Hand-over note, after the visit to the machine-loading customer

The customer builds cells that load machine tools and assemble heavy parts. They want a table-mounted four-axis SCARA arm and would take 300 a year.

**Work.** Reach is 800 mm and payload 30 kg, tool included. The shoulder must swing at least 120° each way and the elbow 130°. The tool needs 250 mm of vertical stroke in all, with the shaft end reaching table level, and 270° of turn each way. With light parts they want 250°/s at the shoulder, 350°/s at the elbow, 1000 mm/s vertically and 900°/s at the tool; heavy parts may go slower. Some parts have 0.4 kg m² about the tool axis. Parts are also pressed home with 500 N at any reach.

**Power loss.** The load must stay where it is. With power on, a fitter must be able to free the tool by hand.

**Room.** The foot gets 230 x 230 mm and nothing may stand higher than 900 mm above the table. Mass is at most 60 kg, because cells are shipped with the arm on.

**Fits.** The table has four M10 threads on 160 x 174 mm and two 8 mm dowels 174 mm apart, 84 mm behind the front threads. Tools clamp on a 25 h7 shaft end over 30 mm, with a 15 mm hose through it. The customer's cabinet holds the drivers and the safety stop. It supplies 200 V three-phase for 2.9 kW of motors, plus 24 V, through MIL-DTL-26482 plugs of sizes 24 and 14. Fifteen signal wires and four 4 mm air lines must be available on the arm near the tool.

**Surroundings.** Indoors and dry; IP20.

**Our means.** We mill, turn, grind, weld and bend sheet. Our suppliers cover forging, extrusion, every kind of casting, plastics moulding and printing, heat treatment, coating, electronics and standard drive parts.

The designer's answer:

**What 30 kg at 800 mm asks**

The payload weighs 294 N, so at full reach it tilts the shoulder with 294 x 0.8 = 235 N m. Its inertia there is 30 x 0.8² = 19 kg m². Gravity doesn't turn either arm joint, so their motors only accelerate and the bearings carry the weight.

I split the reach into 445 mm and 355 mm. Two links of 400 would let the tool come a little nearer to the base. But the payload's inertia at the elbow would rise from 30 x 0.355² = 3.8 to 4.8 kg m², and the elbow has the smaller drive.

Backlash settles the gear type. A planetary gearbox with 5 arcmin would let the tool wander 800 x 0.00145 = 1.2 mm. I use size 32 strain wave sets in both joints, each on the joint's axis with its servo. The shoulder gets 80 to 1, which is good for 118 N m and a peak of 304. For the payload alone, 118 N m gives 118 / 19 = 6 rad/s². The 1 kW motor could give 3.18 x 80 = 254 N m, so the gear is the limit.

At the elbow, 350°/s is 58 rpm. At 80 to 1 that asks 4670 rpm, and I want to stay near 4000. At 50 to 1 it is 2920 rpm, and the 750 W motor's 2.39 x 50 = 120 N m covers the gear's 76.

Each joint turns on one bolted crossed roller bearing. The shoulder's is 88 x 142 mm, with its rollers on 111 mm. Payload and arms tilt it with about 360 N m, which loads the rollers with 2 x 360 / 0.111 = 6.5 kN against a static rating of 65.4 kN. At the lift's 1200 N limit it is 1080 N m and 19.5 kN. Two spaced bearings would carry this too, but they need height that lifts the arm off the base.

**Lift and turn in one nose**

A guided carriage with its own screw could do the stroke, with a motor on it for the turn. That puts a moving motor on the end of the arm. I choose a hollow ball screw spline of 25 mm, the tool's own clamping size, in two rotating nuts that stay put. The screw nut lifts. Both nuts together turn the quill at one height.

With a 25 mm lead, 1000 mm/s is 2400 rpm at the nut. A 10 mm lead would ask 6000. A 24 to 36 tooth belt gives 2.39 x 1.5 x 0.9 x 2π / 0.025 = 810 N from a 750 W servo; a one to one belt would give 540, too close to the 500 N pressing force.

For the turn, the load's inertia decides. The 400 W rotor has 0.58 kg cm². At 22 to 1 it appears as 0.028 kg m² at the tool, and 0.4 is 14 times that. At 10 to 1 it would be 69 times, far more than I would ask a servo to control. The 22 comes from a 4 to 1 planetary gearbox and belts of 20 to 44 and 20 to 50 teeth. The belts follow the gearbox, so its 5 arcmin shrink to 5 / 5.5 = 0.9 at the tool. The driver limits the torque to 30 N m, which pulls the last belt with 30 / 0.0398 = 750 N; that belt is 25 mm wide with carbon cord.

Load and quill put 303 x 0.025 / 2π = 1.2 N m on the screw nut, or 0.8 at the lift motor. A 3.2 N m spring-applied brake holds that. If only the screw nut were held, the quill could spiral down, so the turn's motor has a brake as well. A black button on the hood frees both while power is on.

**Two castings that move and two that don't**

The inner arm is a closed box 136 wide and 73 deep. Milled from solid it would need a screwed lid and lose stiffness. At 300 a year, sand casting in A356 round one core suits it, and the core stands in three hatches, two of which also give access to the hub screws. The outer arm is an open A356 tray, since belts and motors go in from above. Both need draft and stock on the seats.

The base doesn't move, so it is grey iron. I split it into a column and a 30 mm top plate. The seats of bearing, seal and gear are then turned in the plate, instead of deep in a tall casting.

The hubs and the idler shaft are turned from C45, and motor flanges from 6061. The bracket, the panels, the idler's plate and the turn motor's plate are laser-cut steel; the lift motor's plate and the nut plate are milled from 6061. The ABS hood and nose cover are moulded, with draft and even walls. Small hollow pieces are printed in nylon, which needs no tool. Motors, gears, bearings, belts, seals and connectors are bought.

**Cables past two turning joints**

The motor shafts fill the joints' centres, so the cables go outside. A loop beside the arm would bend with each swing and sweep the cell. Instead the harness climbs a plastic pipe behind the base to a point over the shoulder axis, crosses in a conduit arch and enters the hood over the elbow axis. Both ends lie on axes, so the conduit mainly twists. The 15 wires and four air lines run on to a panel on the hood's slope.

**Building and opening it**

The shoulder's drive is built on the top plate at the bench and lowered into the base. The stops and inner arm follow. The outer arm is filled on the bench: elbow drive, spline nut, then the idler with all three belts while the tray still has room. The roll belts are set before the lift motor and quill go in. Pairs of eccentrics push each drive plate along its slots to tension the belts. The harness comes made up in its pipe and conduit, with the hood already slipped over it. For service the user panel comes out and the hood slides up the conduit. The encoder cells come off with the rear panel, and a 6 mm gauge key finds the zeros again.

**Against the note**

- Reach and payload: 445 + 355 = 800 mm, met; 30 kg met in static load, centred on the tool axis, with 303 N against the lift's 810. The cast arms' fatigue life isn't shown and must be worked out. An off-centre or swung load also bends the quill, to be tested.
- Travel: shoulder ±132°, elbow ±145°, turn ±360°, stroke 280 mm, against 120°, 130°, 270° and 250 mm, all met. The shaft end goes from 236 mm above table level to 44 mm below it, met.
- Speed with light parts: 300°/s, 420°/s, 1100 mm/s and 1000°/s by ratio, to be tested.
- Inertia of 0.4 kg m²: 14 times the rotor's, to be tested in tuning.
- Pressing: 810 N against 500, met by calculation for a short press; a long hold is to be tested for heat.
- Power loss: brakes hold height and turn, to be tested. Sideways it is missed: shoulder and elbow have no brakes, so the arm can coast or be pushed. Both need spring-applied motor brakes, which the release must free too; these may raise base and hood, so the heights must be worked out again.
- Hand release: missed. The button opens the brakes, but the load then sinks and the fitter must support it. The button must work only with the drivers off, and must first short the lift and turn motors' windings by relay, so that the load creeps down. Relays and interlock must be worked out with the customer, whose cabinet holds the drivers. The load's speed, and whether the tool still moves by hand, are to be tested. The button is black, as a red one could be pressed as a stop and let the load sink.
- Foot 207 x 198 mm against 230 x 230, met; higher up, the cable outlet reaches 57 mm further back. The conduit's top is at 791 mm against 900, met.
- Mass: 52 kg estimated against 60, but arm brakes, dampers and eyes will add to it; to be weighed with them.
- Table: M10 holes on 160 x 174 mm and 8 mm dowel holes 174 mm apart, 84 mm behind the front ones, met. Plugs of sizes 24 and 14, 15 wires and four 4 mm air lines: met.
- Tool: with the lowest bumper pulled off, 31 mm of shaft end are free, but a 2 mm chamfer leaves 29 of the 30 mm, missed; it must shrink to 1 mm. The quill's 18 mm bore passes the hose, but not with a tool pin right through the 6 mm cross hole; with a hose, the tool needs a short pin at each side, to be tested. The motors add up to 2.9 kW, met.
- IP20: to be tested.
- 300 a year: the processes suit it; not costed.

Some weak spots stay open. By estimate the inner arm lets the tool sink 1.2 mm per kN, so 0.35 mm under the payload; the customer must say whether assembly allows that. The lift's motor could give 2400 N at its peak of 7.2 N m. The inner arm's stress would then be an estimated 82 MPa, close to the 90 at which the alloy yields as cast. That force would also load the elbow bearing with 2 x 2400 x 0.355 / 0.085 = 20 kN from tilt alone, against 29.5. The lift's driver is therefore set to 3.5 N m at most before the first run. That caps the force at 1200 N, which halves both loads but slows heavy parts' upward starts and lengthens their downward stops. The drives' peak torques load the arm stops with 304 / 0.077 = 3.9 kN and 216 / 0.114 = 1.9 kN; the strength of bolts and seats must still be worked out. They don't hold a full-speed crash with 30 kg; the controller must prevent that, and must slow the arm for heavy loads. The stops need dampers sized for that crash, in which the payload alone brings 0.5 x 19 x 5.2² = 257 J at the shoulder. That is too much for the 12 and 9 mm gaps under the arms, so the dampers must go beside the base and the inner arm; they may use the 12° and 15° of swing to spare. The quill is open to dirt, so we must ask what chips and coolant reach it and whether it needs bellows. The elbow, lift and turn motors stand under a closed hood, so their continuous output needs a heat test. There are no lifting eyes; the arm is moved folded, in slings. It needs threads for eyes around its folded centre of mass.

**Open points**

Not yet in the model below:

- Arm brakes, slow release, stop dampers, lifting eyes and the smaller shaft chamfer: these hold up its release.

design.py (build123d, millimetres) builds the pieces and their assembly, and ends with product, the parts list, where each made piece names the folder of its shop programs. Its other words: bodies: what moves as one, the first standing still; joins: how the copies of a body hold; joints: a tree, each at 0 in the pose drawn; stops: copies that meet at the end of a range; couples: gears, screws, belts and cables; cables: drawn only; order: each copy with the way it comes from, and how far; show: about six seconds of the product at work; stands: false if it is held, hung or bolted down; mounted: what a wall, door or bench holds; carries: the load of its use; yearly: how many are made in a year; spec: the ratings, loads, sizes and flows of such a product; aside: pushed off its place meanwhile; drives: what moves each axis; tools: tool points with their payload; unit: two parts of one bought reducer or screw. Part 1 of 5:

FILE: design.py
"""Four-axis SCARA arm, 800 mm reach, 30 kg. The shoulder axis stands on the origin; the arm points to -x."""
import functools
import math

from build123d import *

UP, DOWN = (Align.CENTER, Align.CENTER, Align.MIN), (Align.CENTER, Align.CENTER, Align.MAX)
PITCH = {3: 0.5, 4: 0.7, 5: 0.8, 6: 1, 8: 1.25, 10: 1.5, 12: 1.75}
CLEAR = {3: 3.4, 4: 4.5, 5: 5.5, 6: 6.6, 8: 9}
LEAD_IN = 0.5  # chamfer at every seat and spigot
EDGE_BREAK, SEAM_BREAK = 0.5, 0.3  # on the castings' milled edges that a hand meets; the second at a seam
FIT, CASTING_FIT, GEAR_FIT = 0.03, 0.1, 0.01  # comes off each spigot; the second where it enters a casting's wide, circle-milled seat, the third where it centres a gear
PANEL_T, REAR_T, PLATE_T, CAST_FILLET = 3, 4, 5, 3
WASHER = {4: (4.3, 9, 0.8), 5: (5.3, 10, 1), 8: (8.4, 16, 1.6)}  # ISO 7089
SOCKET_HEAD = {3: (5.5, 2.5), 4: (7, 3), 5: (8.5, 4), 6: (10, 5), 8: (13, 6), 10: (16, 8), 12: (18, 10)}  # ISO 4762: head, key


def around(diameter, count, start=0, centre=(0, 0)):
    """A bolt circle."""
    return [(centre[0] + diameter / 2 * math.cos(a), centre[1] + diameter / 2 * math.sin(a)) for a in (math.radians(start + 360 * k / count) for k in range(count))]


def paired(*points):
    """Each point and its twin on the other side."""
    return [(x, side * y) for x, y in points for side in (1, -1)]


def belt_centres(pitch, first, second, teeth):
    r1, r2, distance = first * pitch / math.tau, second * pitch / math.tau, teeth * pitch / 2
    for _ in range(20):
        a = math.asin((r1 - r2) / distance)
        distance = (teeth * pitch - r1 * (math.pi + 2 * a) - r2 * (math.pi - 2 * a)) / (2 * math.cos(a))
    return distance


# ---- Links
INNER_L, OUTER_L = 445, 355
BASE_TOP, INNER_Z, INNER_H, ARM_GAP, FRAME_H = 231, 243, 73, 9, 68
SEAM_Z = INNER_Z + INNER_H + ARM_GAP + FRAME_H
SHOULDER_RANGE, ELBOW_RANGE, ROLL_RANGE = 132, 145, 360
ZERO_W, ZERO_DEPTH = 6, 4  # a gauge key through a slot in each of two links finds that axis's zero again

# ---- Shoulder and elbow drive, alike in both joints; heights count from the circular spline's seat toward the motor
SPLINE_D, SPLINE_H, SPLINE_PCD, TEETH_D = 110, 14, 100, 81.28  # strain wave set, size 32
CUP_BOTTOM, CUP_BOSS_D, CUP_BOSS_H, CUP_BORE, CUP_PCD, CUP_SCREW = -23.8, 52, 7, 26, 40, 8  # eight M8 carry 530 N m by friction
WAVE_HUB_D, WAVE_H = 31.4, 20.2
SHOULDER_RATIO, ELBOW_RATIO = 80, 50
CUP_ROOM_D, SPLINE_PILOT, O_RING_D, O_RING_CORD, O_RING_STEP = 83, 3, 87, 1.5, 1.1
NECK_D, NECK_LEAD, OUTPUT_SEAL_D, OUTPUT_SEAL_H, OUTPUT_SEAL_MOUTH = 55, (1, 2.5), 85, 8, -33  # a lip seal on the hub's neck keeps the grease from the bearing
HUB_PILOT, HUB_THREAD, HUB_RECESS, ARM_GRIP = 4, 14, 4.5, 10
HUB_DOWEL, HUB_DOWEL_L, HUB_DOWEL_IN, HUB_DOWEL_AT = 8, 10, 6, (32.5, 0)  # it clocks the arm, and enters after the hub's rim has
DOWEL_PLAY = 0.02  # in the piece that comes off
CLAMP_D, CLAMP_BORE, CLAMP_T = 54, 24, 6
FLANGE_D, FLANGE_STEP, FLANGE_NECK_D, MOTOR_FACE, FLANGE_RELIEF_D, FLANGE_BORE = 115, 25, 106, 35.5, 82, 36
HEAD_POCKET_D, HEAD_POCKET = 9.5, 6
SEAL_BORE, SEAL_D, SEAL_H, SEAL_SEAT = 25, 40, 7, 24.5
SLEEVE_LEAD = 1.25, 3  # across and along, to DIN 3760: the sleeve's motor end goes in against the seal's lip
END_WASHER_D, END_WASHER_T = 24, 6  # it bridges the hub's bore under its screw's full preload, and turns between the flexspline's screw heads
HOUSING_THREAD, MOTOR_THREAD = 12.5, 10
CUP_HOLES, SPLINE_HOLES = around(CUP_PCD, 8), around(SPLINE_PCD, 12)
FLANGE_HOLES = SPLINE_HOLES[::3]
SPLINE_ONLY_HOLES = [p for p in SPLINE_HOLES if p not in FLANGE_HOLES]

# ---- The elbow's crossed roller bearing, bolted: 1250 N m of tilt, against 450 at the lift's peak force
BEARING_D, BEARING_BORE, BEARING_H, ROLLERS_D, BEARING_SINK = 120, NECK_D, 15, 85, 5.4
BEARING_RELIEF_D, BEARING_RELIEF = 92, 1
BEARING_SEAT = OUTPUT_SEAL_MOUTH - BEARING_RELIEF
OUTER_RING_HOLES, INNER_RING_HOLES = around(105, 8, 22.5), around(65, 8, 22.5)
HUB_D, HUB_FLANGE = 78, 6
HUB_FACE = BEARING_SEAT - BEARING_H - HUB_FLANGE

# ---- The shoulder's, of the size 32 unit's pattern: preloaded by its maker, and bolted through both rings
# It bears 360 N m with the payload, 760 at the lift's rated force and 1080 at its peak; with the axial load, that is a static safety of 9.7, 4.6 and 3.2
MAIN_D, MAIN_BORE, MAIN_H, MAIN_ROLLERS_D, MAIN_PROUD = 142, 88, 24.4, 111, 6
MAIN_RELIEF_D, MAIN_ROOM_D = 116, 90
MAIN_OUTER_HOLES, MAIN_INNER_HOLES, MAIN_RING_THREAD = around(132, 12, 15), around(100, 16, 11.25), 9
TOP_SEAT = -64.5  # the spline's seat under the top plate's face, which is where that face lies in the drive's heights too
MAIN_TOP = TOP_SEAT - MAIN_PROUD
MAIN_SEAT = MAIN_TOP + MAIN_H
MAIN_HUB_D, MAIN_LAND_D, MAIN_SPIGOT_L, MAIN_HEAD_ROOM = 114, 109, 14, 5.5  # the land bears on the inner ring only
MAIN_HUB_HOLES, MAIN_HUB_THREAD, MAIN_HUB_HOLLOW, MAIN_GRIP = around(60, 8, 22.5), 15.5, (46, 0.5), 20  # eight M8 keep this face shut up to 2400 N m
MAIN_HUB_FACE = BASE_TOP + TOP_SEAT - INNER_Z - HUB_RECESS

# ---- Servo motors: standard 80 and 60 flanges
MOTOR_80 = dict(side=80, flange=8, pilot=70, pcd=90, shaft=19, shaft_l=35, rotor=40, cap_d=62, plug_x=-13, key=6, key_seat=3.5)
MOTOR_60 = dict(side=60, flange=7, pilot=50, pcd=70, shaft=14, shaft_l=30, rotor=37, cap_d=50, plug_x=2, key=5, key_seat=3)
MOTOR_PILOT_H, CAP_H, MOTOR_BRAKE_H, PLUG_W, PLUG_OUT, ENCODER_PLUG = 3, 22, 30, 16, 12, (14, 14, 10)
BODY_1000W, BODY_750W, BODY_400W = 90, 73, 62
MOTOR_80_HOLES, MOTOR_60_HOLES = around(MOTOR_80["pcd"], 4, 45), around(MOTOR_60["pcd"], 4, 45)
KEY_W, KEY_WAY, KEY_START, SHORT_KEY, LONG_KEY, ROLL_KEY, ROLL_KEY_WAY = MOTOR_80["key"], 2.8, 2, 14, 25, 22, 2.3  # DIN 6885
GEARBOX_RATIO, GEARBOX_L, GEARBOX_FLANGE, GEARBOX_THREAD = 4, 52, 11, 10  # planetary, with the 60 flange's pilot, holes and shaft at both ends
GEARBOX_SPLIT, GEARBOX_ROOM_D = 20, 26  # its gears are drawn as two plain rotors that meet at this height
SLEEVE_L = MOTOR_FACE - MOTOR_PILOT_H - WAVE_H

# ---- Base
BASE_FRONT, BASE_REAR, BASE_HALF, BASE_CHAMFER, BASE_ROUND, BASE_REAR_ROUND = -85, 106, 74, 32, 6, 10
FOOT_FRONT, FOOT_HALF, FOOT_H, FOOT_ROUND, FOOT_FILLET = -100, 99, 16, 12, 2  # wide enough for the bolts' washers beside the column
FOOT_HOLE, FOOT_HOLE_Y = 11, 87
FOOT_HOLES = paired((-84, FOOT_HOLE_Y), (76, FOOT_HOLE_Y))  # M10 to the table on 160 x 174
FOOT_LAND, FOOT_LAND_D, FOOT_LAND_H = 13.5, 63, 6  # a milled seat for each bolt's washer
FOOT_LANDS = [(x, math.copysign(FOOT_HALF + 9, y)) for x, y in FOOT_HOLES]
FOOT_DOWEL, FOOT_DOWEL_DEPTH, FOOT_DOWELS = 8, 9, paired((0, FOOT_HOLE_Y))
BASE_DRAFT = 1  # from the middle plane, where the mould parts
TOP_T, BASE_WALL, DECK_T, DECK_BORE = 30, 12, 8, 120
TOP_PILOT, TOP_BOSS_D = 7, 115  # the pilot ends in the milled deck; under it the boss stands 4.5 off the cored walls
BASE_H = BASE_TOP - TOP_T
TOP_SCREWS, TOP_THREAD = paired((-78, 22), *[(x, 67.5) for x in (-36.5, 36.5, 95)]), 17
TOP_DOWEL, TOP_DOWEL_AT, TOP_DOWEL_IN, TOP_DOWEL_DEPTH = 6, (-79, 0), 6, 11
WINDOW_HALF, WINDOW_Z = 48, (10, 192)
BASE_ZERO = (BASE_FRONT, 0), 16  # the slot's middle and length

# ---- Stops of shoulder and elbow: a bolt's sunk head in a urethane sleeve meets a steel block that is let into the other link
STOP_ROUND, STOP_SUNK, STOP_PLAY, STOP_HEAD_ROOM, STOP_BLOCK_THREAD = 3, 4, 0.1, (11, 6.5), 15
STOP_HEAD_PLAY, BUFFER_WALL, BUFFER_STRETCH = 0.5, 4, 0.6
STOP_BLOCK, STOP_BLOCK_AT, STOP_BLOCK_PITCH = (36, 18, 14), paired((69, 60.5)), 20
STOP_BLOCK_SCREWS = [(x + side * STOP_BLOCK_PITCH / 2, y) for x, y in STOP_BLOCK_AT for side in (1, -1)]
SHOULDER_STOP, SHOULDER_STOP_THREAD, SHOULDER_STOP_SUNK = (-113, 0), 12, 3  # under the inner arm; it meets the blocks at 133 degrees
STOP_BAR, STOP_BAR_X, STOP_BAR_PITCH = (18, 50, 11), 114 - INNER_L, 28
STOP_BAR_SCREWS = paired((STOP_BAR_X, STOP_BAR_PITCH / 2))
ELBOW_STOPS, ELBOW_STOP_THREAD, ELBOW_STOP_SUNK = paired((-115.5, 32)), 10, 2.5  # under the outer arm; they meet the bar's flat ends at 146.5 degrees

# ---- Rear panel; its points are (y, z) of the product
REAR_W, REAR_Z, OUTLET_PLATE_Z, REAR_THREAD = 124, (3, 153), (153.5, BASE_H), 8  # the panel comes off with the cells; the plate stays with the pipe
REAR_SCREWS, OUTLET_PLATE_SCREWS = ([(side * 55.5, z) for z in levels for side in (1, -1)] for levels in ((20, 140), (161, 195.5)))
OUTLET_Z, OUTLET_FLANGE = 178, (66, 46, 5.5)
OUTLET_SCREWS = [(side * 27, OUTLET_Z + up * 14) for side in (1, -1) for up in (1, -1)]
# Spaced for the plugs: the coupling rings, 44 and 29 across, and the D-sub's hood, 16.5 x 40, each have 10 or more free all round, but for the low earth screw near the hood's corner
POWER_AT, SIGNAL_AT, USER_AT, EARTH_AT = (22, 64), (-30, 72), (22, 21), (-3, 35)
POWER_SOCKET, SIGNAL_SOCKET, SOCKET_BACK = (38.1, 42.9, 34.9), (22.2, 28.6, 23), 16  # shell, flange, screws' pitch: MIL-DTL-26482 sizes 24 and 14
SOCKET_SCREWS = [p for centre, size in ((POWER_AT, POWER_SOCKET), (SIGNAL_AT, SIGNAL_SOCKET)) for p in around(size[2] * math.sqrt(2), 4, 45, centre)]
TAG_T, TAG_L, LOCK_WASHER = 0.8, 11, (4.3, 8, 1)
DSUB_FLANGE, DSUB_SHELL, DSUB_NOSE, DSUB_PITCH, DSUB_BACK = (12.5, 39.2), (10.7, 27.5), (7.9, 24.7), 33.3, 9  # D-sub DA-15, mounted from the front
JACK_POST_H = 5  # female screw lock, 4-40 UNC
REAR_DSUB_SCREWS = [(USER_AT[0] + side * DSUB_PITCH / 2, USER_AT[1]) for side in (1, -1)]
UNION_D, UNION_IN, UNION_OUT, AIR_D = 12, 15, 8, 4
REAR_UNIONS = [(y, z) for z in (22, 40) for y in (-37, -19)]
CELL_D, CELL_L, CELL_PITCH, CELL_Z = 14.5, 25.4, 18, 87
CLIP_BACK, CLIP_WALL, CLIP_H, CLIP_MOUTH, CLIP_W = 2.5, 1.4, 18, 13.4, 88
CELL_YS = [(k - 1.5) * CELL_PITCH for k in range(4)]
CLIP_SCREWS = [(side * 40, CELL_Z + CLIP_H / 2) for side in (1, -1)]
BOARD_T, BOARD_HOLE, BOARD_EDGE = 1.6, 3.2, 4
BATTERY_BOARD, BATTERY_BOARD_Z, BATTERY_STANDOFF = (88, 36), 133, 8
BATTERY_BOARD_HOLES = paired(*[(side * (BATTERY_BOARD[0] / 2 - BOARD_EDGE), BATTERY_BOARD[1] / 2 - BOARD_EDGE) for side in (1, -1)])
BATTERY_BOARD_SCREWS = [(-x, BATTERY_BOARD_Z + y) for x, y in BATTERY_BOARD_HOLES]
HEADER_H, HEADER_PITCH = 8, 2  # JST PH and PHD with the plug in
CELL_HEADERS = [(-y, -13) for y in CELL_YS]
ENCODER_HEADERS = [(x, 3) for x in (27, 9, -9, -27)]
TRUNK_HEADER, BRAKE_HEADER = (16, 13), (-16, 13)
# Each lead that carries 24 V has a pin count of its own on its board, so that it mates with no other header
WAYS = {"cell": 2, "encoder": 6, "brake cable": 7, "lamp": 2, "button": 3, "roll brake": 4, "lift brake": 5}
POWER_PLUG, POWER_PLUG_AT = (14, 30, 32), (62, 36, 109)  # in-line plugs part the harness from the rear panel
USER_PLUG, USER_PLUG_AT = (8, 18, 20), (62, -8, 96)

# ---- Inner arm
INNER_HALF, INNER_END, INNER_CROWN, INNER_CORNER, INNER_EDGE, INNER_DRAFT = 68, 60, 71, 12, 4, 1.5
INNER_WALL, INNER_RIB, INNER_RIB_H = 8, 6, 14
INNER_RIBS = (-150, -295, -369)
# Over the shoulder the floor is a slab from wall to wall, and walls and roof are thicker; all run out at the first rib
# The lift's peak force leaves the whole arm under 45 MPa, half of that at which the alloy yields as cast, and its rated force under 35
ROOT_FLOOR, ROOT_WALL, ROOT_ROOF, ROOT_ROUND, ROOT_X = 26, 13, 10, 12, -60
TIP_ROOF, TIP_WALL, TIP_ROUND = 18, 14, 6  # likewise the roof under the elbow, beyond the last rib; its walls are thick enough to feed it as it freezes
BAY_FLOOR = 13  # round the middle hatch
SPOT_FACE_D, FIXTURE_D = 18, 5.5
INNER_FIXTURE_HOLES = paired((-INNER_L, 46), (0, 10))  # they hold the arm on its faced underside while the elbow's seat is milled
HATCH_D, COVER_D, COVER_T, COVER_PCD, COVER_PLAY = 80, 104, 3, 92, 0.6  # flush covers over the hub screws and the core's window
HATCHES = [(0, 1), (-INNER_L / 2, -1), (-INNER_L, -1)]  # x, and the side that each looks to
COVER_HOLES = around(COVER_PCD, 4, 45)
COVER_SINK_D = 6.8  # for ISO 10642 M3
STOP_BOSS_D, STOP_BOSS_H, STOP_PAD, STOP_PAD_H = 28, 27, (64, 30), 16  # inside, behind the stop bolt and the bar
ELBOW_ZERO_Y = 30
INNER_ZEROS = (BASE_ZERO[0], 20), ((-INNER_L - INNER_CROWN, ELBOW_ZERO_Y), 20)  # underneath and on top

# ---- Outer arm; its sizes count from the elbow axis and from the seam under the hood
NOSE_R, TAIL_R, FRAME_DRAFT, FRAME_EDGE = 54, 68, 1, 5
TAPER = math.asin((TAIL_R - NOSE_R) / OUTER_L)
NOSE = (-OUTER_L, 0)
FRAME_WALL, FLOOR, PAD, POCKET_DRAFT = 6, -63, -35.5, 1.5
ELBOW_SEAT = -FRAME_H - ARM_GAP - HUB_FACE - HUB_RECESS
RING_TOP, RING_R, FLANGE_ROOM_D = ELBOW_SEAT + SPLINE_PILOT, 60, 118
NOSE_BORE, THROAT_HALF, SPLINE_NUT_SEAT = 85, 39.5, -56
BELT_ROOM_D, BELT_ROOM_TOP = 92, -18  # round the spline pulley, so that the slack belt drops over its teeth
OUTER_FIXTURE_HOLES = paired((-50, 50), (-301, 22))  # they hold the arm on its faced underside, and then on its seam
ARM_EARTHS = paired((-85, 53))
HOOD_SCREWS = paired((-293, 50.4), (22.4, 58.3))
HOOD_GATE, GATE_RELIEF, GATE_RELIEF_DEPTH = (-3, TAIL_R), (14, 6), 0.8  # a pocket in the seam takes the vestige of the hood's gate
FRAME_THREAD = 11
BOSS_R, BELT_LANE, PAD_FRONT = 7, 16, -128
OUTER_ZEROS = ((-INNER_CROWN - 3, ELBOW_ZERO_Y), 22), ((40 - OUTER_L, NOSE_R), 20)  # underneath, for the elbow and for the quill's flat and end

# ---- Ball screw spline 25 x 25 with two rotating nuts
QUILL_D, QUILL_BORE, QUILL_Z, LEAD, GROOVE_R = 25, 18, (130, 645), 25, 1.5
QUILL_TIP = 2  # the chamfer at its lower end
NUT_BODY_D, NUT_FLANGE_D, NUT_FLANGE_T, NUT_RING_H, NUT_SEAT_D, NUT_TAIL_D = 56, 72, 6, 25, 43.5, 37
SPLINE_NUT_L, SCREW_NUT_L, SPLINE_NUT_TOP, SCREW_NUT_BOTTOM = 67, 55, -31, -9
NUT_HOLES, PULLEY_HOLES = around(64, 6, 30), around(36, 4)
BALL_ROWS = (6, 19)
NUT_PLATE_T, NUT_PLATE_SEAT, NUT_PLATE_SPIGOT, NUT_PLATE_BORE = 8, 6, 2, 58
NUT_PLATE_FRONT, NUT_PLATE_REAR, NUT_PLATE_HALF, NUT_PLATE_ROUND = 46, 48, 50, 6
NUT_PLATE_HOLES = paired((4, 46), (40, 44.5))
COLLAR_D, COLLAR_H, COLLAR_ZS = 34, 10, (161, 631)
SNAP_WIRE, SNAP_GAP, SNAP_PLAY, SNAP_SINK = 2, 4, 0.1, 2.4  # DIN 7993 A25: each collar bears on a ring in the quill's groove, and hoops it there
SNAP_ZS = (COLLAR_ZS[0] + SNAP_SINK - SNAP_WIRE / 2, COLLAR_ZS[1] + COLLAR_H - SNAP_SINK + SNAP_WIRE / 2)
COLLAR_SCREW_WAYS, DOG_D, DOG_L = (-90, 180), 2.5, 1.25  # dog points in holes of the quill keep the collar over its ring
# Tool seat: 25 h7 up to the collar, for a clamping hub 30 long; the lowest bumper is pulled off it when a tool is fitted
TOOL_FLAT, TOOL_FLAT_L, TOOL_PIN = 1, 12, 6  # the flat clocks the hub; a cross pin, ISO 8734, takes the peak torque and thrust and keeps a loose tool on
BUMPER_H, BUMPER_D, BUMPER_TIP, BUMPER_BORE = 15, 33, 29, 24.4
STOP_UP = SEAM_Z + SPLINE_NUT_TOP - SPLINE_NUT_L - (COLLAR_ZS[0] + COLLAR_H + BUMPER_H)
STOP_DOWN = COLLAR_ZS[1] - BUMPER_H - (SEAM_Z + SCREW_NUT_BOTTOM + SCREW_NUT_L)  # 286 from bumper to bumper, for a working stroke of 280
NOSE_COVER_WALL, NOSE_COVER_RIM_D, NOSE_COVER_HOLES, NOSE_COVER_THREAD = 2, 95, around(87, 3, 60), 7
NOSE_COVER = [(39.5, -NOSE_COVER_WALL), (35.5, -9), (27, -19), (22.5, -27), (21.5, -34)]  # radius, height
NOSE_COVER_BLENDS = (0, 0, 1, 12, 25, 12, 2), (0, 10, 27, 14, 1)  # at each corner, outside and inside

# ---- Belts of the GT3 form: pitch, teeth of the front pulley, of the rear pulley and of the belt, width, height of the middle
# They pull 120, 380 and 180 N at the rated outputs and 180, 750 and 360 N at the peaks, against working tensions of 420, 1100 (carbon cord) and 420 N
# Each is set by two eccentrics and plucked: first the roll belt to 400 N a strand (305 Hz), and its plate is locked; then the motor belt to 190 N (175 Hz)
# and the lift belt to 190 N (150 Hz). With everything fitted, the gaps before and behind the idler plate reach all three
LIFT_BELT, ROLL_BELT, MOTOR_BELT = (5, 36, 24, 104, 15, -10.5), (5, 50, 20, 78, 25, -32.5), (5, 44, 20, 94, 15, -54.5)
TOOTH = {5: dict(back=1.31, land=0.57, height=1.93, crown=1.44, flank=2.54, offset=1.03, root=0.51)}  # crown, flank and root are radii
GROOVE_PLAY = 0.05
LIFT_X = -OUTER_L + belt_centres(*LIFT_BELT[:4])
IDLER_X = -OUTER_L + belt_centres(*ROLL_BELT[:4])
ROLL_X = IDLER_X + belt_centres(*MOTOR_BELT[:4])
ROLL_LANE = (-OUTER_L, NOSE_BORE / 2 - 0.25), (IDLER_X, 32), -48  # milled round the belts: x and radius of each end, and the floor
MOTOR_LANE = (IDLER_X, 41.5), (ROLL_X + 3, 20.5), -64.5
PULLEY_WEB, PULLEY_BORE, PULLEY_HEAD_ROOM, PULLEY_SPARE, RIM_T, RIM_OUT = 5, 26, 46, 0.5, 1, 2.5
TOOTH_LEAD = 2, 1.5  # across and along: where a pulley enters its belt, the teeth are chamfered to their roots
ROLL_HUB_D, ROLL_HUB_H = 26, 8
ADJUST = 4  # travel of each plate in its slots, and the throw of the eccentrics that push it
ECCENTRIC_D, ECCENTRIC_HEXAGON, ECCENTRIC_ROUND_H, ECCENTRIC_H = 11.5, 12, 5.5, 10
PILOT_PLAY = 0.3  # round a motor's pilot in a laser-cut plate
SHELF_Y, SLOT_Y, SLOT_EDGE = 43.5, 47.5, 5.5
LIFT_PLATE_L, LIFT_PLATE_HALF, LIFT_SLOTS = 80, 54.5, paired((-26, SLOT_Y), (26, SLOT_Y))
LIFT_BLOCK_W, LIFT_BLOCK_H, LIFT_GAP_W = 78, 21, 50  # under the plate: one bore centres motor and brake, and the belt leaves by a gap
LIFT_SPACER_D = 24.5  # it bears on the shaft's shoulder only
EAR_L, PLATE_ROUND = 16, 2  # each slot of the two steel plates lies in an ear
IDLER_PLATE_X, IDLER_PLATE_HALF, IDLER_SLOTS = (-33, 28), 38, paired((-25, SLOT_Y), (14, SLOT_Y))
ROLL_PLATE, ROLL_SLOTS, ROLL_SINK_D = 66, paired((-9, 45.5), (20, 36.5)), 11.3  # countersunk for ISO 10642 M5
ROLL_SLIDE = 20  # the roll drive comes down so far forward, inside its belt's loop, and slides back
ROLL_SEAT, ROLL_SEAT_PLAY, ROLL_SEAT_ROUND = PAD - 2, 1.5, 6.5  # milled into the two shelves
ROLL_FACE = ROLL_SEAT + PLATE_T
IDLER_D, IDLER_COLLAR_D, IDLER_KEY, IDLER_KEY_L, IDLER_KEY_SEAT, IDLER_KEY_WAY = 15, 19, 5, 36, 3, 2.3  # DIN 6885 B
IDLER_BEARING_D, IDLER_BEARING_H, IDLER_BEARING_ZS = 28, 7, (-16, 6)  # 6902
IDLER_END, IDLER_COLLAR_Z, IDLER_TOP, IDLER_PULLEY_RECESS = -58, -18.5, 16, 4
IDLER_WASHER_D, IDLER_WASHER_T, IDLER_SINK_D, IDLER_THREAD = 32, 5, 13.5, 14  # one ISO 10642 M6 clamps both pulleys to the collar
IDLER_HOUSING_D, IDLER_FLANGE_D, IDLER_FLANGE_T, IDLER_LIP_D, IDLER_HOUSING_Z = 35, 52, 5, 25, (-17.5, 17)
IDLER_HOLES, BEARING_PRESS = around(44, 4), 0.01
SPACER, SPACER_EDGE = (24, IDLER_BEARING_D - 0.1, IDLER_BEARING_ZS[1] - IDLER_BEARING_ZS[0] - IDLER_BEARING_H), 0.3
CLIP_Z = IDLER_BEARING_ZS[1] + IDLER_BEARING_H
# The bore's circlip has inverted lugs, which lie in its groove, so that those of the shaft's circlip turn freely inside it; no lugs are drawn
SHAFT_GROOVE, BORE_GROOVE = (14.3, 1.1), (29.4, 1.3)  # DIN 471 15; JV 28, in the groove of DIN 472
BRAKE_D, BRAKE_SIDE, BRAKE_FLANGE, BRAKE_H, BRAKE_SPIGOT, BRAKE_HUB_H, BRAKE_HEXAGON = 76, 78, 3, 24, 1.5, 11, 30
RELAY_BOARD, RELAY_STANDOFF = (56, 70), 20
RELAY_BOARD_HOLES = paired(*[(side * (RELAY_BOARD[0] / 2 - BOARD_EDGE), RELAY_BOARD[1] / 2 - BOARD_EDGE) for side in (1, -1)])
RELAY_INLET, RELAY_HEADERS = (-4, -24), {"button": (-18, 12), "lamp": (-18, -12), "roll brake": (14, -24), "lift brake": (18, 12)}

# ---- Hood: level sections of height, front, half width of the brow, where the bevel meets the side, inset of the shoulder, crown
HOOD_WALL, HOOD_DRAFT = 3, 2.5
HOOD_ROWS = [(0, -409, 27, -357, 0, 1), (11, -406, 26.5, -356, 0, 1), (22, -401.5, 26, -353, 0, 1), (33, -395, 25, -347, 0, 0.95),
             (44, -386.5, 24, -338, 0, 0.85), (55, -375, 23, -325, 0, 0.7), (66, -359, 23, -309, 0, 0.5), (77, -339, 25, -290, 0, 0.33),
             (88, -314, 28, -268, 0, 0.2), (99, -287, 32, -245, 0, 0.15), (110, -257, 35, -220, 0, 0.12), (120, -227, 38, -193, 0, 0.1),
             (128, -198, 40, -163, 0.4, 0.1), (134, -168, 41, -132, 2, 0.1), (138, -137, 41, -103, 5, 0.1), (140.2, -107, 39, -76, 9, 0.1),
             (141, -76, 36, -48, 14, 0.1)]
HOOD_H = HOOD_ROWS[-1][0]
TURRET_R, TURRET_TOP, TURRET_WALL, TURRET_FLARE = 23, 89, 2, [(23.4, 74), (25.8, 56), (33.5, 38)]  # the flare runs out into the nose: radius, height
TURRET_RING_BORE, TURRET_RING_LIP, TURRET_RING_IN = 38.5, 2, 6  # the top collar passes with 2.25 a side, and the hood may stray by 1
TURRET_RING_LEAD, TURRET_RING_ROUND = (0.6, 3), 1.5  # underneath for the collar, and on top for a tool's hose
CHANNEL_R, CHANNEL_L, CHANNEL_DRAFT = 5.25, 24, 1
CHANNEL_ROUND, HOOD_WASHER = 1, (4.3, 8, 0.5)  # each floor blends into its channel round a small washer, ISO 7092
SLEEVE_ROUND = HOOD_WALL / 2  # inside, where each channel's sleeve meets the wall
HOOD_HOLE = 4.8  # ISO 273 coarse: the moulding strays by 0.75 between its front and rear screws
USER_PAD, USER_PAD_AT, USER_SLOPE, USER_WINDOW = (82, 68), (-217, 124.5), 13, (64, 44)
USER_PANEL, USER_SCREWS = (76, 62), paired((-31, 26.5), (31, 26.5))
BUTTON_AT, BUTTON_D, USER_UNIONS, USER_DSUB_AT = (-22, 0), 12, paired((-6.5, 9), (10, 9)), (25, 0)
BUTTON_BACK = 18
PANEL_INSERT_D, PANEL_INSERT_L, PANEL_BOSS_R, PANEL_BOSS_H = 4, 4, 4.2, 4.2  # the panel comes off from outside
PANEL_EARTH_AT, HOOD_PLUG_AT = (-15, 17.5), (-142, -30, 114)
USER_DSUB_SCREWS = paired((USER_DSUB_AT[0], DSUB_PITCH / 2))
OPENING_FRONT, OPENING_R, LAMP_X, LAMP_D, LAMP_HOLE, LAMP_BACK = -50, 31, -35, 16, 16.5, 24
SUPPORT_T, SUPPORT_X, SUPPORT_TOP, SUPPORT_HALF, SUPPORT_FOOT_Y, SUPPORT_TOE = 5, -57, 136.5, 34, (44, 60), -80
SUPPORT_SCREWS, SUPPORT_NOTCH, SUPPORT_EARTH_AT = paired((-71, 53)), 12, (-45, 24)
SUPPORT_WAIST = (30, 70)  # heights between which the web narrows from the feet to the shelf
# The harness passes the web in two plastic eyes, and is tied to them
EYE, EYE_Y, EYE_Z, EYE_WALL, EYE_OVER, GUIDE_T, GUIDE_H = (15, 28), 44.5, 107, 2.5, 2, 3, 16
GUIDE_SCREWS = [(side * 14, EYE_Z) for side in (1, -1)]

# ---- Pipe, bracket and conduit
PIPE_D, PIPE_BORE, PIPE_X, PIPE_SLOPE, PIPE_KNEE_Z, PIPE_BEND = 28, 24, 140, 14, 394, 26
PIPE_HIP_Z = PIPE_KNEE_Z - PIPE_X * math.tan(math.radians(PIPE_SLOPE))
ELBOW_D, SOCKET_R, SOCKET_L, SOCKET_IN, SOCKET_PLAY, SOCKET_PAD = 29, 20, 15, 12, 0.3, 14
UPPER_LEGS, LOWER_LEGS = (66, 36), (44, 62)  # upright leg, sloping leg
OUTLET_D, OUTLET_SOCKET_D, OUTLET_TOP, OUTLET_ROUND = 44, 46, 222, 6
BRACKET_T, BRACKET_W, BRACKET_TOE, BRACKET_TOP = 5, 38, 73, 497
WAIST_W, WAIST_Z, WAIST_RUN = 28, (246, 318), 4  # beside the inner arm, which stands 6 off it on its stop
BRACKET_FOOT, BRACKET_SCREWS = (29, 68), paired((79, 27), (93, 27))
PG21, PG21_PITCH, PG21_HOLE, FITTING_IN, FITTING_H, FITTING_BORE, NIPPLE_D = 28.3, 1.588, 28.5, 12, 42, 23.5, 34
FITTING_LATCH, FITTING_RIB, FITTING_RIBS = (12, 4, 1.5), (1.6, 1), 12  # a window over each of its two latches, and grip ribs on its sleeve
NIPPLE_THREAD, NIPPLE_CORE, NIPPLE_CORE_L = 11, 26.7, 16
CONDUIT_D, ARCH_SPRING, ARCH_TOP = 28.5, 580, 777
INSERT_D, INSERT_L = 5, 5
SLOPE_L = PIPE_X / math.cos(math.radians(PIPE_SLOPE))
MIDDLE_PIPE_L = SLOPE_L - UPPER_LEGS[1] - LOWER_LEGS[1] + 2 * SOCKET_IN
LOWER_PIPE_L = PIPE_HIP_Z - LOWER_LEGS[0] - OUTLET_TOP + 2 * SOCKET_IN
NIPPLE_L = BRACKET_TOP - BRACKET_T - (PIPE_KNEE_Z + UPPER_LEGS[0] - SOCKET_IN)


# ================= Features that the pieces share
def at(points, z=0, side=1):
    """Places on a face at height z that looks up (side 1) or down (-1)."""
    return [Location((x, y, z), (0 if side > 0 else 180, 0, 0)) for x, y in points]


def shifted(points, x):
    return [(px + x, py) for px, py in points]


def bore(places, diameter, depth):
    with Locations(*places):
        Cylinder(diameter / 2, depth, align=DOWN, mode=Mode.SUBTRACT)


def seat(places, diameter, depth):
    """A bore with a lead-in."""
    bore(places, diameter, depth)
    with Locations(*places):
        Cone(diameter / 2, diameter / 2 + LEAD_IN, LEAD_IN, align=DOWN, mode=Mode.SUBTRACT)


def drilled_for(thread, depth):
    return depth + 3 * PITCH[thread]


def tapped(places, thread, depth):
    """A blind thread and its tap drill's hole."""
    bore(places, thread, depth)
    bore(places, thread - PITCH[thread], drilled_for(thread, depth))


def turned(profile, mode=Mode.ADD):
    """Revolves (radius, height) points about z."""
    revolve(Face(Wire.make_polygon([(r, 0, z) for r, z in profile])), Axis.Z, mode=mode)


def ring_profile(inner, outer, low, high, c=LEAD_IN):
    a, b = inner / 2, outer / 2
    return [(a + c, low), (b - c, low), (b, low + c), (b, high - c), (b - c, high), (a + c, high), (a, high - c), (a, low + c)]


def hexagon(across, low, high, mode=Mode.ADD, corner=30):
    extrude(Face(Wire.make_polygon([(x, y, low) for x, y in around(across / math.cos(math.pi / 6), 6, corner)])), high - low, dir=(0, 0, 1), mode=mode)


def zero_slot(middle, length, turn=0):
    with BuildSketch() as slot:
        with Locations(middle):
            SlotOverall(length, ZERO_W, rotation=turn)
    return slot.sketch


def stop_pocket(middle, size):
    with BuildSketch() as pocket:
        with Locations(middle):
            RectangleRounded(size[0] + STOP_PLAY, size[1] + STOP_PLAY, STOP_ROUND)
    return pocket.sketch


def sink(sketch, z, depth, side=1):
    """Sinks an outline into a face at height z that looks up (side 1) or down (-1), and clears what stands over it."""
    extrude(Plane.XY.offset(z - side * depth) * sketch, depth + 1, dir=(0, 0, side), mode=Mode.SUBTRACT)


def head_seat(thread):
    return SOCKET_HEAD[thread][0] + STOP_HEAD_PLAY


def keyway(shaft, width, depth):
    with Locations((shaft / 4 + depth / 2, 0, 0)):
        Box(shaft / 2 + depth, width, 200, mode=Mode.SUBTRACT)


def sharp_corners(part, hollow=True):
    """The sharp edges that are hollow, or those that stand out."""
    normals = {}
    for face in part.faces():
        for edge in face.edges():
            normals.setdefault(edge, []).append(face.normal_at(edge @ 0.5))
    return [edge for edge, n in normals.items() if n[0].dot(n[-1]) < 0.95 and part.is_inside(edge @ 0.5 + (n[0] - n[-1]).normalized() * 0.2) == hollow]


def strip(line, thickness):
    """The side view of a strip bent along a middle line of (x, z) points, at an inside radius of one thickness."""
    points = [Vector(*p) for p in line]
    ways = [(b - a).normalized() for a, b in zip(points, points[1:])]
    normals = [Vector(-w.Y, w.X) for w in (ways[0], *ways, ways[-1])]
    mitres = [(m + n) * (thickness / 2 / (1 + m.dot(n))) for m, n in zip(normals, normals[1:])]
    face = Face(Wire.make_polygon([p + m for p, m in zip(points, mitres)] + [p - m for p, m in zip(points, mitres)][::-1]))
    for point, mitre, a, b in zip(points[1:-1], mitres[1:-1], ways, ways[1:]):
        inward = mitre if a.cross(b).Z > 0 else -mitre
        for corner, radius in ((point + inward, thickness), (point - inward, 2 * thickness)):
            face = face.fillet_2d(radius, [face.vertices().sort_by_distance(corner)[0]])
    return Plane.XZ * face


# ================= Base
def base_plan(inset=0, draft=0):
    front, half, rear = BASE_FRONT + inset, BASE_HALF - inset, BASE_REAR - inset
    cut = BASE_CHAMFER - inset * (2 - math.sqrt(2))
    ridge = [(front - (half - cut) * math.tan(math.radians(draft)), 0)] if draft else []
    with BuildSketch() as plan:
        Polygon((front, cut - half), (front + cut, -half), (rear, -half), (rear, half), (front + cut, half), (front, half - cut), *ridge, align=None)
        fillet([v for v in plan.vertices() if v.X < 0 and abs(v.Y) > 1], BASE_ROUND)
        fillet(plan.vertices().group_by(Axis.X)[-1], BASE_REAR_ROUND)
    return plan.sketch


def foot_plan():
    rise = FOOT_HALF * math.tan(math.radians(BASE_DRAFT))
    with BuildSketch() as plan:
        Polygon((FOOT_FRONT + rise / 2, -FOOT_HALF), (BASE_REAR, -FOOT_HALF), (BASE_REAR, FOOT_HALF), (FOOT_FRONT + rise / 2, FOOT_HALF), (FOOT_FRONT - rise / 2, 0), align=None)
        fillet([v for v in plan.vertices() if abs(v.Y) > 1], FOOT_ROUND)
    return plan.sketch


def base_block():
    """The casting's outside: a foot and a column."""
    rise = FOOT_HALF * math.tan(math.radians(BASE_DRAFT))
    with BuildPart() as block:
        with BuildSketch(Plane.YZ):
            Polygon((-FOOT_HALF, 0), (FOOT_HALF, 0), (FOOT_HALF, FOOT_H - rise / 2), (0, FOOT_H + rise / 2), (-FOOT_HALF, FOOT_H - rise / 2), align=None)
        extrude(amount=2 * BASE_REAR, both=True)
        extrude(base_plan(draft=BASE_DRAFT), BASE_H)
        root = block.edges().filter_by_position(Axis.Z, FOOT_H - rise, FOOT_H + rise).filter_by_position(Axis.X, BASE_FRONT - 2, BASE_REAR + 1)
        fillet(root.filter_by_position(Axis.Y, -BASE_HALF - 1, BASE_HALF + 1), FOOT_FILLET)
        extrude(foot_plan(), BASE_H, mode=Mode.INTERSECT)
    return block.part


def base_room(below=0):
    with BuildPart() as room:
        extrude(Plane.XY.offset(-below) * base_plan(BASE_WALL, BASE_DRAFT), BASE_H - DECK_T + below)
        fillet(room.faces().sort_by(Axis.Z)[-1].edges(), 4)
    return room.part


def on_rear(points, x=BASE_REAR, side=1):
    """Places on an upright face that looks backward (side 1) or forward (-1), with the product's z as their y."""
    return [Plane((x, y, z), x_dir=(0, side, 0), z_dir=(side, 0, 0)).location for y, z in points]


def base_window():
    with BuildSketch(Plane.YZ.offset(BASE_REAR)) as window:
        with Locations((0, sum(WINDOW_Z) / 2)):
            RectangleRounded(2 * WINDOW_HALF, WINDOW_Z[1] - WINDOW_Z[0], 8)
    return window.sketch


def make_base():
    with BuildPart() as base:
        add(base_block())
        sole, *_, deck = base.faces().sort_by(Axis.Z)
        chamfer(sole.edges(), EDGE_BREAK)
        chamfer(deck.edges(), SEAM_BREAK)
        add(base_room(), mode=Mode.SUBTRACT)
        seat(at([(0, 0)], BASE_H), DECK_BORE, DECK_T + 4)
        extrude(base_window(), -BASE_WALL - 1, mode=Mode.SUBTRACT)
        bore(at(FOOT_HOLES, 0, -1), FOOT_HOLE, 2 * FOOT_H)
        bore(at(FOOT_LANDS, FOOT_LAND, -1), FOOT_LAND_D, FOOT_LAND_H)
        lands = [edge for face in base.faces().filter_by(Axis.Z).filter_by_position(Axis.Z, FOOT_LAND - 0.1, FOOT_LAND + 0.1) for edge in face.outer_wire().edges()]
        chamfer([edge for edge in sharp_corners(base.part, hollow=False) if edge in lands], EDGE_BREAK)
        bore(at(FOOT_DOWELS, 0, -1), FOOT_DOWEL, FOOT_DOWEL_DEPTH)
        tapped(at(TOP_SCREWS, BASE_H), 6, TOP_THREAD)
        bore(at([TOP_DOWEL_AT], BASE_H), TOP_DOWEL, TOP_DOWEL_DEPTH)
        bore(on_rear(REAR_SCREWS + OUTLET_PLATE_SCREWS), 4, REAR_THREAD)
        bore(on_rear(REAR_SCREWS + OUTLET_PLATE_SCREWS), 4 - PITCH[4], BASE_WALL + 3)
    return base.part


def drive_housing(drive):
    """Seats and threads for the circular spline and the output seal; drive is the place of the spline's seat."""
    toward_motor = lambda z, points=((0, 0),): [drive * p for p in at(points, z)]
    seat(toward_motor(SPLINE_PILOT), SPLINE_D, SPLINE_PILOT)
    bore(toward_motor(0), O_RING_D, O_RING_STEP)
    bore(toward_motor(0), CUP_ROOM_D, -OUTPUT_SEAL_MOUTH)
    seat([drive * p for p in at([(0, 0)], OUTPUT_SEAL_MOUTH, -1)], OUTPUT_SEAL_D, OUTPUT_SEAL_H)
    tapped(toward_motor(0, SPLINE_HOLES), 5, HOUSING_THREAD)


TOP_H, MAIN_SEAT_DEPTH = SPLINE_PILOT - TOP_SEAT, MAIN_H - MAIN_PROUD


def make_top_plate():
    with BuildPart() as plate:
        extrude(base_plan(), -TOP_T)
        chamfer(plate.faces().sort_by(Axis.Z)[-1].edges(), 1)
        chamfer(plate.faces().sort_by(Axis.Z)[0].edges(), SEAM_BREAK)
        pilot, boss, step = (DECK_BORE - CASTING_FIT) / 2, TOP_BOSS_D / 2, -TOP_T - TOP_PILOT
        turned([(0, -TOP_T), (pilot, -TOP_T), (pilot, step + LEAD_IN), (pilot - LEAD_IN, step), (boss, step), (boss, LEAD_IN - TOP_H), (boss - LEAD_IN, -TOP_H), (0, -TOP_H)])
        drive_housing(Location((0, 0, TOP_SEAT), (180, 0, 0)))
        seat(at([(0, 0)]), MAIN_D, MAIN_SEAT_DEPTH)
        bore(at([(0, 0)]), MAIN_RELIEF_D, MAIN_SEAT_DEPTH + BEARING_RELIEF)
        bore(at([(0, 0)]), MAIN_ROOM_D, OUTPUT_SEAL_MOUTH - TOP_SEAT)
        bore(at(MAIN_OUTER_HOLES, -MAIN_SEAT_DEPTH), 5, TOP_T - MAIN_SEAT_DEPTH)
        bore(at(TOP_SCREWS), CLEAR[6], TOP_T)
        for middle in STOP_BLOCK_AT:
            sink(stop_pocket(middle, STOP_BLOCK), 0, STOP_SUNK)
        tapped(at(STOP_BLOCK_SCREWS, -STOP_SUNK), 6, STOP_BLOCK_THREAD)
        tapped(at(BRACKET_SCREWS), 5, MOTOR_THREAD)
        sink(zero_slot(*BASE_ZERO), 0, ZERO_DEPTH)
        bore(at([TOP_DOWEL_AT], -TOP_T, -1), TOP_DOWEL + DOWEL_PLAY, TOP_DOWEL_IN)
    return plate.part


def stop_piece(size, holes):
    with BuildPart() as block:
        with BuildSketch():
            RectangleRounded(*size[:2], STOP_ROUND)
        extrude(amount=size[2])
        flats = block.faces().sort_by(Axis.Z)
        chamfer(flats[0].edges() + flats[-1].edges(), LEAD_IN)
        bore(at(holes, size[2]), CLEAR[6], size[2])
        bore(at(holes, size[2]), *STOP_HEAD_ROOM)
    return block.part


STOP_BLOCK_HOLES, STOP_BAR_HOLES = [(side * STOP_BLOCK_PITCH / 2, 0) for side in (1, -1)], paired((0, STOP_BAR_PITCH / 2))


def make_stop_block():
    return stop_piece(STOP_BLOCK, STOP_BLOCK_HOLES)


def make_stop_bar():
    return stop_piece(STOP_BAR, STOP_BAR_HOLES)


def buffer_sizes(thread, sunk):
    """Bore, outside and length of the sleeve on a stop bolt's head."""
    head = SOCKET_HEAD[thread][0]
    return head - BUFFER_STRETCH, head + 2 * BUFFER_WALL, thread - sunk


SHOULDER_BUFFER, ELBOW_BUFFER = buffer_sizes(SHOULDER_STOP_THREAD, SHOULDER_STOP_SUNK), buffer_sizes(ELBOW_STOP_THREAD, ELBOW_STOP_SUNK)


def make_shoulder_buffer():
    return washer(*SHOULDER_BUFFER)


def make_elbow_buffer():
    return washer(*ELBOW_BUFFER)


def holes(points, diameter):
    with Locations(*points):
        Circle(diameter / 2, mode=Mode.SUBTRACT)


def dsub_cutout(point, turn=0):
    with Locations(point):
        RectangleRounded(DSUB_SHELL[0] + 1, DSUB_SHELL[1] + 1, 2, rotation=turn, mode=Mode.SUBTRACT)


def tapped_plate(flat, thickness, threads):
    """A laser-cut plate; threads: {size: points}."""
    with BuildPart() as plate:
        extrude(flat, thickness)
        for thread, points in threads.items():
            bore(at(points, thickness), thread, thickness)
    return plate.part


REAR_THREADS = {3: SOCKET_SCREWS + REAR_DSUB_SCREWS + CLIP_SCREWS + BATTERY_BOARD_SCREWS, 4: [EARTH_AT]}
OUTLET_THREADS = {4: OUTLET_SCREWS}


def rear_flat(levels, screws):
    with BuildSketch() as flat:
        with Locations((0, sum(levels) / 2)):
            RectangleRounded(REAR_W, levels[1] - levels[0], 3)
        holes(screws, CLEAR[4])
    return flat.sketch


def outlet_plate_flat():
    with BuildSketch() as flat:
        add(rear_flat(OUTLET_PLATE_Z, OUTLET_PLATE_SCREWS))
        holes([(0, OUTLET_Z)], PIPE_BORE + 6)  # wider than the elbow's bore, so that the cables ride on plastic
    return flat.sketch


def make_outlet_plate():
    return tapped_plate(outlet_plate_flat(), REAR_T, OUTLET_THREADS)


def rear_panel_flat():
    with BuildSketch() as flat:
        add(rear_flat(REAR_Z, REAR_SCREWS))
        holes([POWER_AT], POWER_SOCKET[0] + 0.4)
        holes([SIGNAL_AT], SIGNAL_SOCKET[0] + 0.4)
        holes(REAR_UNIONS, UNION_D + 0.4)
        dsub_cutout(USER_AT, 90)
    return flat.sketch


def make_rear_panel():
    return tapped_plate(rear_panel_flat(), REAR_T, REAR_THREADS)


CELL_OUT = CLIP_BACK + CELL_D / 2 + 0.1

def make_battery_clip():
    """Four springy cradles on a back plate that lies on y = 0; the cells stand along z."""
    with BuildPart() as clip:
        with BuildSketch():
            with Locations(*[(y, CELL_OUT) for y in CELL_YS]):
                Circle(CELL_D / 2 + 0.1 + CLIP_WALL)
            with Locations((0, CLIP_BACK / 2)):
                Rectangle(CLIP_W, CLIP_BACK)
            with Locations(*[(y, CELL_OUT + CELL_D / 2) for y in CELL_YS]):
                Rectangle(CLIP_MOUTH, CELL_D, mode=Mode.SUBTRACT)
            with Locations((0, CELL_OUT + 4.5 + CELL_D / 2)):
                Rectangle(CLIP_W, CELL_D, mode=Mode.SUBTRACT)
            holes([(y, CELL_OUT) for y in CELL_YS], CELL_D + 0.2)
        extrude(amount=CLIP_H)
        with Locations(*[(y, 0, 0) for y in CELL_YS]):  # a ledge under each cell
            Box(8, CELL_OUT - 2, 2, align=(Align.CENTER, Align.MIN, Align.MAX))
        bore([Location((y, CLIP_BACK, CLIP_H / 2), (-90, 0, 0)) for y, _ in CLIP_SCREWS], CLEAR[3], CLIP_BACK)
    return clip.part


def board(size, screw_holes):
    with BuildPart() as bare:
        with BuildSketch():
            Rectangle(*size)
            holes(screw_holes, BOARD_HOLE)
        extrude(amount=BOARD_T)
    return bare.part


def make_battery_board():
    return board(BATTERY_BOARD, BATTERY_BOARD_HOLES)


def make_relay_board():
    return board(RELAY_BOARD, RELAY_BOARD_HOLES)


# ================= Shoulder and elbow drive
def flange_profile():
    c, lip, pilot = LEAD_IN, SPLINE_H - SPLINE_PILOT, MOTOR_FACE - MOTOR_PILOT_H - 0.5
    r, spline, motor = FLANGE_D / 2, (SPLINE_D + GEAR_FIT) / 2, (MOTOR_80["pilot"] + GEAR_FIT) / 2
    gear_side = [(spline + c, lip), (spline, lip + c), (spline, SPLINE_H), (O_RING_D / 2, SPLINE_H), (O_RING_D / 2, SPLINE_H + O_RING_STEP),
                 (FLANGE_RELIEF_D / 2, SPLINE_H + O_RING_STEP), (FLANGE_RELIEF_D / 2, SPLINE_H + 3), (FLANGE_BORE / 2, SPLINE_H + 3)]
    motor_side = [(motor + c, MOTOR_FACE), (motor, MOTOR_FACE - c), (motor, pilot), (SEAL_D / 2 + c, pilot), (SEAL_D / 2, pilot - c), (SEAL_D / 2, SEAL_SEAT), (FLANGE_BORE / 2, SEAL_SEAT)]
    neck = [(FLANGE_NECK_D / 2 - c, MOTOR_FACE), (FLANGE_NECK_D / 2, MOTOR_FACE - c), (FLANGE_NECK_D / 2, FLANGE_STEP)]  # it clears the hood's screw channels
    return gear_side, motor_side, [*neck, (r - c, FLANGE_STEP), (r, FLANGE_STEP - c), (r, lip + c), (r - c, lip)]


def make_motor_flange():
    gear_side, motor_side, outside = flange_profile()
    with BuildPart() as flange:
        turned(gear_side + motor_side[::-1] + outside)
        bore(at(FLANGE_HOLES, MOTOR_FACE), CLEAR[5], MOTOR_FACE - SPLINE_H)
        bore(at(FLANGE_HOLES, MOTOR_FACE), HEAD_POCKET_D, MOTOR_FACE - FLANGE_STEP)
        bore(at(SPLINE_ONLY_HOLES, SPLINE_H, -1), HEAD_POCKET_D, HEAD_POCKET)
        tapped(at(MOTOR_80_HOLES, MOTOR_FACE), 5, MOTOR_THREAD)
    return flange.part


def hub_profile(bearing_seat, rim_d, shoulder, face):
    """From the flexspline's pilot down the seal's neck and the bearing's seat to the rim that enters the arm."""
    c, top, pilot, neck, rim = LEAD_IN, CUP_BOTTOM + HUB_PILOT, (CUP_BORE - GEAR_FIT) / 2, (NECK_D - GEAR_FIT) / 2, (rim_d - CASTING_FIT) / 2
    return [(pilot - c, top), (pilot, top - c), (pilot, CUP_BOTTOM), (neck - NECK_LEAD[0], CUP_BOTTOM), (neck, CUP_BOTTOM - NECK_LEAD[1]), *bearing_seat,
            (rim - c, shoulder), (rim, shoulder - c), (rim, face + c), (rim - c, face)]


HUB_SHOULDER, MAIN_STEP, MAIN_SPIGOT = HUB_FACE + HUB_FLANGE, MAIN_TOP + MAIN_SPIGOT_L, (MAIN_BORE - GEAR_FIT) / 2
ELBOW_HUB = hub_profile([((BEARING_BORE - GEAR_FIT) / 2, HUB_SHOULDER)], HUB_D, HUB_SHOULDER, HUB_FACE)
SHOULDER_HUB = hub_profile([((NECK_D - GEAR_FIT) / 2, MAIN_STEP), (MAIN_SPIGOT - LEAD_IN, MAIN_STEP), (MAIN_SPIGOT, MAIN_STEP - LEAD_IN), (MAIN_SPIGOT, MAIN_TOP),
                            (MAIN_LAND_D / 2, MAIN_TOP), (MAIN_LAND_D / 2 + BEARING_RELIEF, MAIN_TOP - BEARING_RELIEF)], MAIN_HUB_D, MAIN_TOP - BEARING_RELIEF, MAIN_HUB_FACE)


def make_output_hub():
    with BuildPart() as hub:
        turned([(0, CUP_BOTTOM + HUB_PILOT), *ELBOW_HUB, (0, HUB_FACE)])
        bore(at(INNER_RING_HOLES, HUB_SHOULDER), CLEAR[5], HUB_FLANGE)
        bore(at([HUB_DOWEL_AT], HUB_SHOULDER), HUB_DOWEL, HUB_FLANGE)
        tapped(at(CUP_HOLES, CUP_BOTTOM), CUP_SCREW, HUB_THREAD)
    return hub.part


def make_shoulder_hub():
    with BuildPart() as hub:
        turned([(0, CUP_BOTTOM + HUB_PILOT), *SHOULDER_HUB, (0, MAIN_HUB_FACE)])
        bore(at([(0, 0)], MAIN_HUB_FACE, -1), *MAIN_HUB_HOLLOW)
        tapped(at(MAIN_HUB_HOLES, MAIN_HUB_FACE, -1), 8, MAIN_HUB_THREAD)
        bore(at([HUB_DOWEL_AT], MAIN_HUB_FACE, -1), HUB_DOWEL, HUB_DOWEL_IN)
        bore(at(MAIN_INNER_HOLES, MAIN_HUB_FACE, -1), CLEAR[5], MAIN_TOP - MAIN_HUB_FACE)
        bore(at(MAIN_INNER_HOLES, MAIN_HUB_FACE, -1), HEAD_POCKET_D, MAIN_HEAD_ROOM)
        tapped(at(CUP_HOLES, CUP_BOTTOM), CUP_SCREW, HUB_THREAD)
    return hub.part


def make_clamp_ring():
    with BuildPart() as ring:
        turned(ring_profile(CLAMP_BORE, CLAMP_D, 0, CLAMP_T))
        bore(at(CUP_HOLES, CLAMP_T), CLEAR[CUP_SCREW], CLAMP_T)
    return ring.part


def end_washer_flat():
    with BuildSketch() as flat:
        Circle(END_WASHER_D / 2)
        holes([(0, 0)], CLEAR[6])
    return flat.sketch


def make_end_washer():
    return tapped_plate(end_washer_flat(), END_WASHER_T, {})


SLEEVE_BORE = MOTOR_80["shaft"] + FIT


def make_seal_sleeve():
    c, inner, outer, (across, along) = LEAD_IN, SLEEVE_BORE / 2, SEAL_BORE / 2, SLEEVE_LEAD
    with BuildPart() as sleeve:
        turned([(inner + c, 0), (outer - c, 0), (outer, c), (outer, SLEEVE_L - along), (outer - across, SLEEVE_L), (inner + c, SLEEVE_L), (inner, SLEEVE_L - c), (inner, c)])
    return sleeve.part


# ================= Inner arm
def inner_plan(inset):
    half, end, crown = INNER_HALF - inset, INNER_END - inset, INNER_CROWN - inset
    with BuildSketch() as plan:
        with BuildLine():
            ThreePointArc((end, -half), (crown, 0), (end, half))
            Line((end, half), (-INNER_L - end, half))
            ThreePointArc((-INNER_L - end, half), (-INNER_L - crown, 0), (-INNER_L - end, -half))
            Line((-INNER_L - end, -half), (end, -half))
        make_face()
        fillet(plan.vertices(), INNER_CORNER)
    return plan.sketch


def inner_box(inset):
    """The arm's outside, or its room; the sides lean in both ways from the parting at half height."""
    lean = (INNER_H / 2 - inset) * math.tan(math.radians(INNER_DRAFT))
    with BuildPart() as box:
        loft([Plane.XY.offset(z) * inner_plan(inset + more) for z, more in ((inset, lean), (INNER_H / 2, 0), (INNER_H - inset, lean))], ruled=True)
        flats = box.faces().sort_by(Axis.Z)
        fillet(flats[0].edges() + flats[-1].edges(), INNER_EDGE)
    return box.part


HUB_BOSS_H, MAIN_BOSS_H = HUB_RECESS + ARM_GRIP, HUB_RECESS + MAIN_GRIP


def room_section(x, wall, floor, roof, corner):
    with BuildSketch(Plane.YZ.offset(x)) as section:
        with Locations((0, (floor + INNER_H - roof) / 2)):
            RectangleRounded(2 * (INNER_HALF - wall), INNER_H - floor - roof, corner)
    return section.sketch


def inner_room():
    """The core: the room less its thick ends, its ribs and its bosses."""
    root, bay, thin = (ROOT_WALL, ROOT_FLOOR, ROOT_ROOF, ROOT_ROUND), (INNER_WALL + 1, BAY_FLOOR, INNER_WALL + 1, INNER_EDGE + 1), INNER_WALL + 1
    first, second, last = INNER_RIBS
    with BuildPart() as between_ends:
        loft([room_section(INNER_CROWN, *root), room_section(ROOT_X, *root), room_section(first, *bay), room_section(second, *bay)], ruled=True)
        with Locations((second, 0, 0)):
            Box(second - last, 2 * INNER_HALF, INNER_H, align=(Align.MAX, Align.CENTER, Align.MIN))
        extrude(room_section(last, TIP_WALL, thin, TIP_ROOF, TIP_ROUND), INNER_L / 2, dir=(-1, 0, 0))
    with BuildPart() as room:
        add(inner_box(INNER_WALL))
        add(between_ends.part, mode=Mode.INTERSECT)
        fillet([e for e in sharp_corners(room.part, hollow=False) if not -INNER_L < e.center().X < 0], CAST_FILLET)
        for x in INNER_RIBS:
            with BuildSketch(Plane.YZ.offset(x)):
                with Locations((0, INNER_H / 2)):
                    Rectangle(2 * INNER_HALF, INNER_H)
                    RectangleRounded(2 * (INNER_HALF - INNER_WALL - INNER_RIB_H), INNER_H - 2 * (INNER_WALL + INNER_RIB_H), 8, mode=Mode.SUBTRACT)
            extrude(amount=INNER_RIB / 2, both=True, mode=Mode.SUBTRACT)
        with Locations(SHOULDER_STOP):
            Cone(STOP_BOSS_D / 2 + 4, STOP_BOSS_D / 2, STOP_BOSS_H, align=UP, mode=Mode.SUBTRACT)
        with BuildSketch(Plane.XY.offset(INNER_H - STOP_PAD_H)):
            with Locations((STOP_BAR_X, 0)):
                SlotOverall(*STOP_PAD, rotation=90)
        extrude(amount=STOP_PAD_H, mode=Mode.SUBTRACT)
        rib_roots = [e for f in room.faces().filter_by(Axis.X) if f.inner_wires() for e in f.outer_wire().edges()]
        boss_roots = [e for f in room.faces() if abs(f.normal_at().Z) > 0.9 for wire in f.inner_wires() for e in wire.edges()]
        fillet(rib_roots + boss_roots, CAST_FILLET)
    return room.part


def hatch_places(depth=0):
    return [at([(x, 0)], INNER_H - depth if side > 0 else depth, side)[0] for x, side in HATCHES]
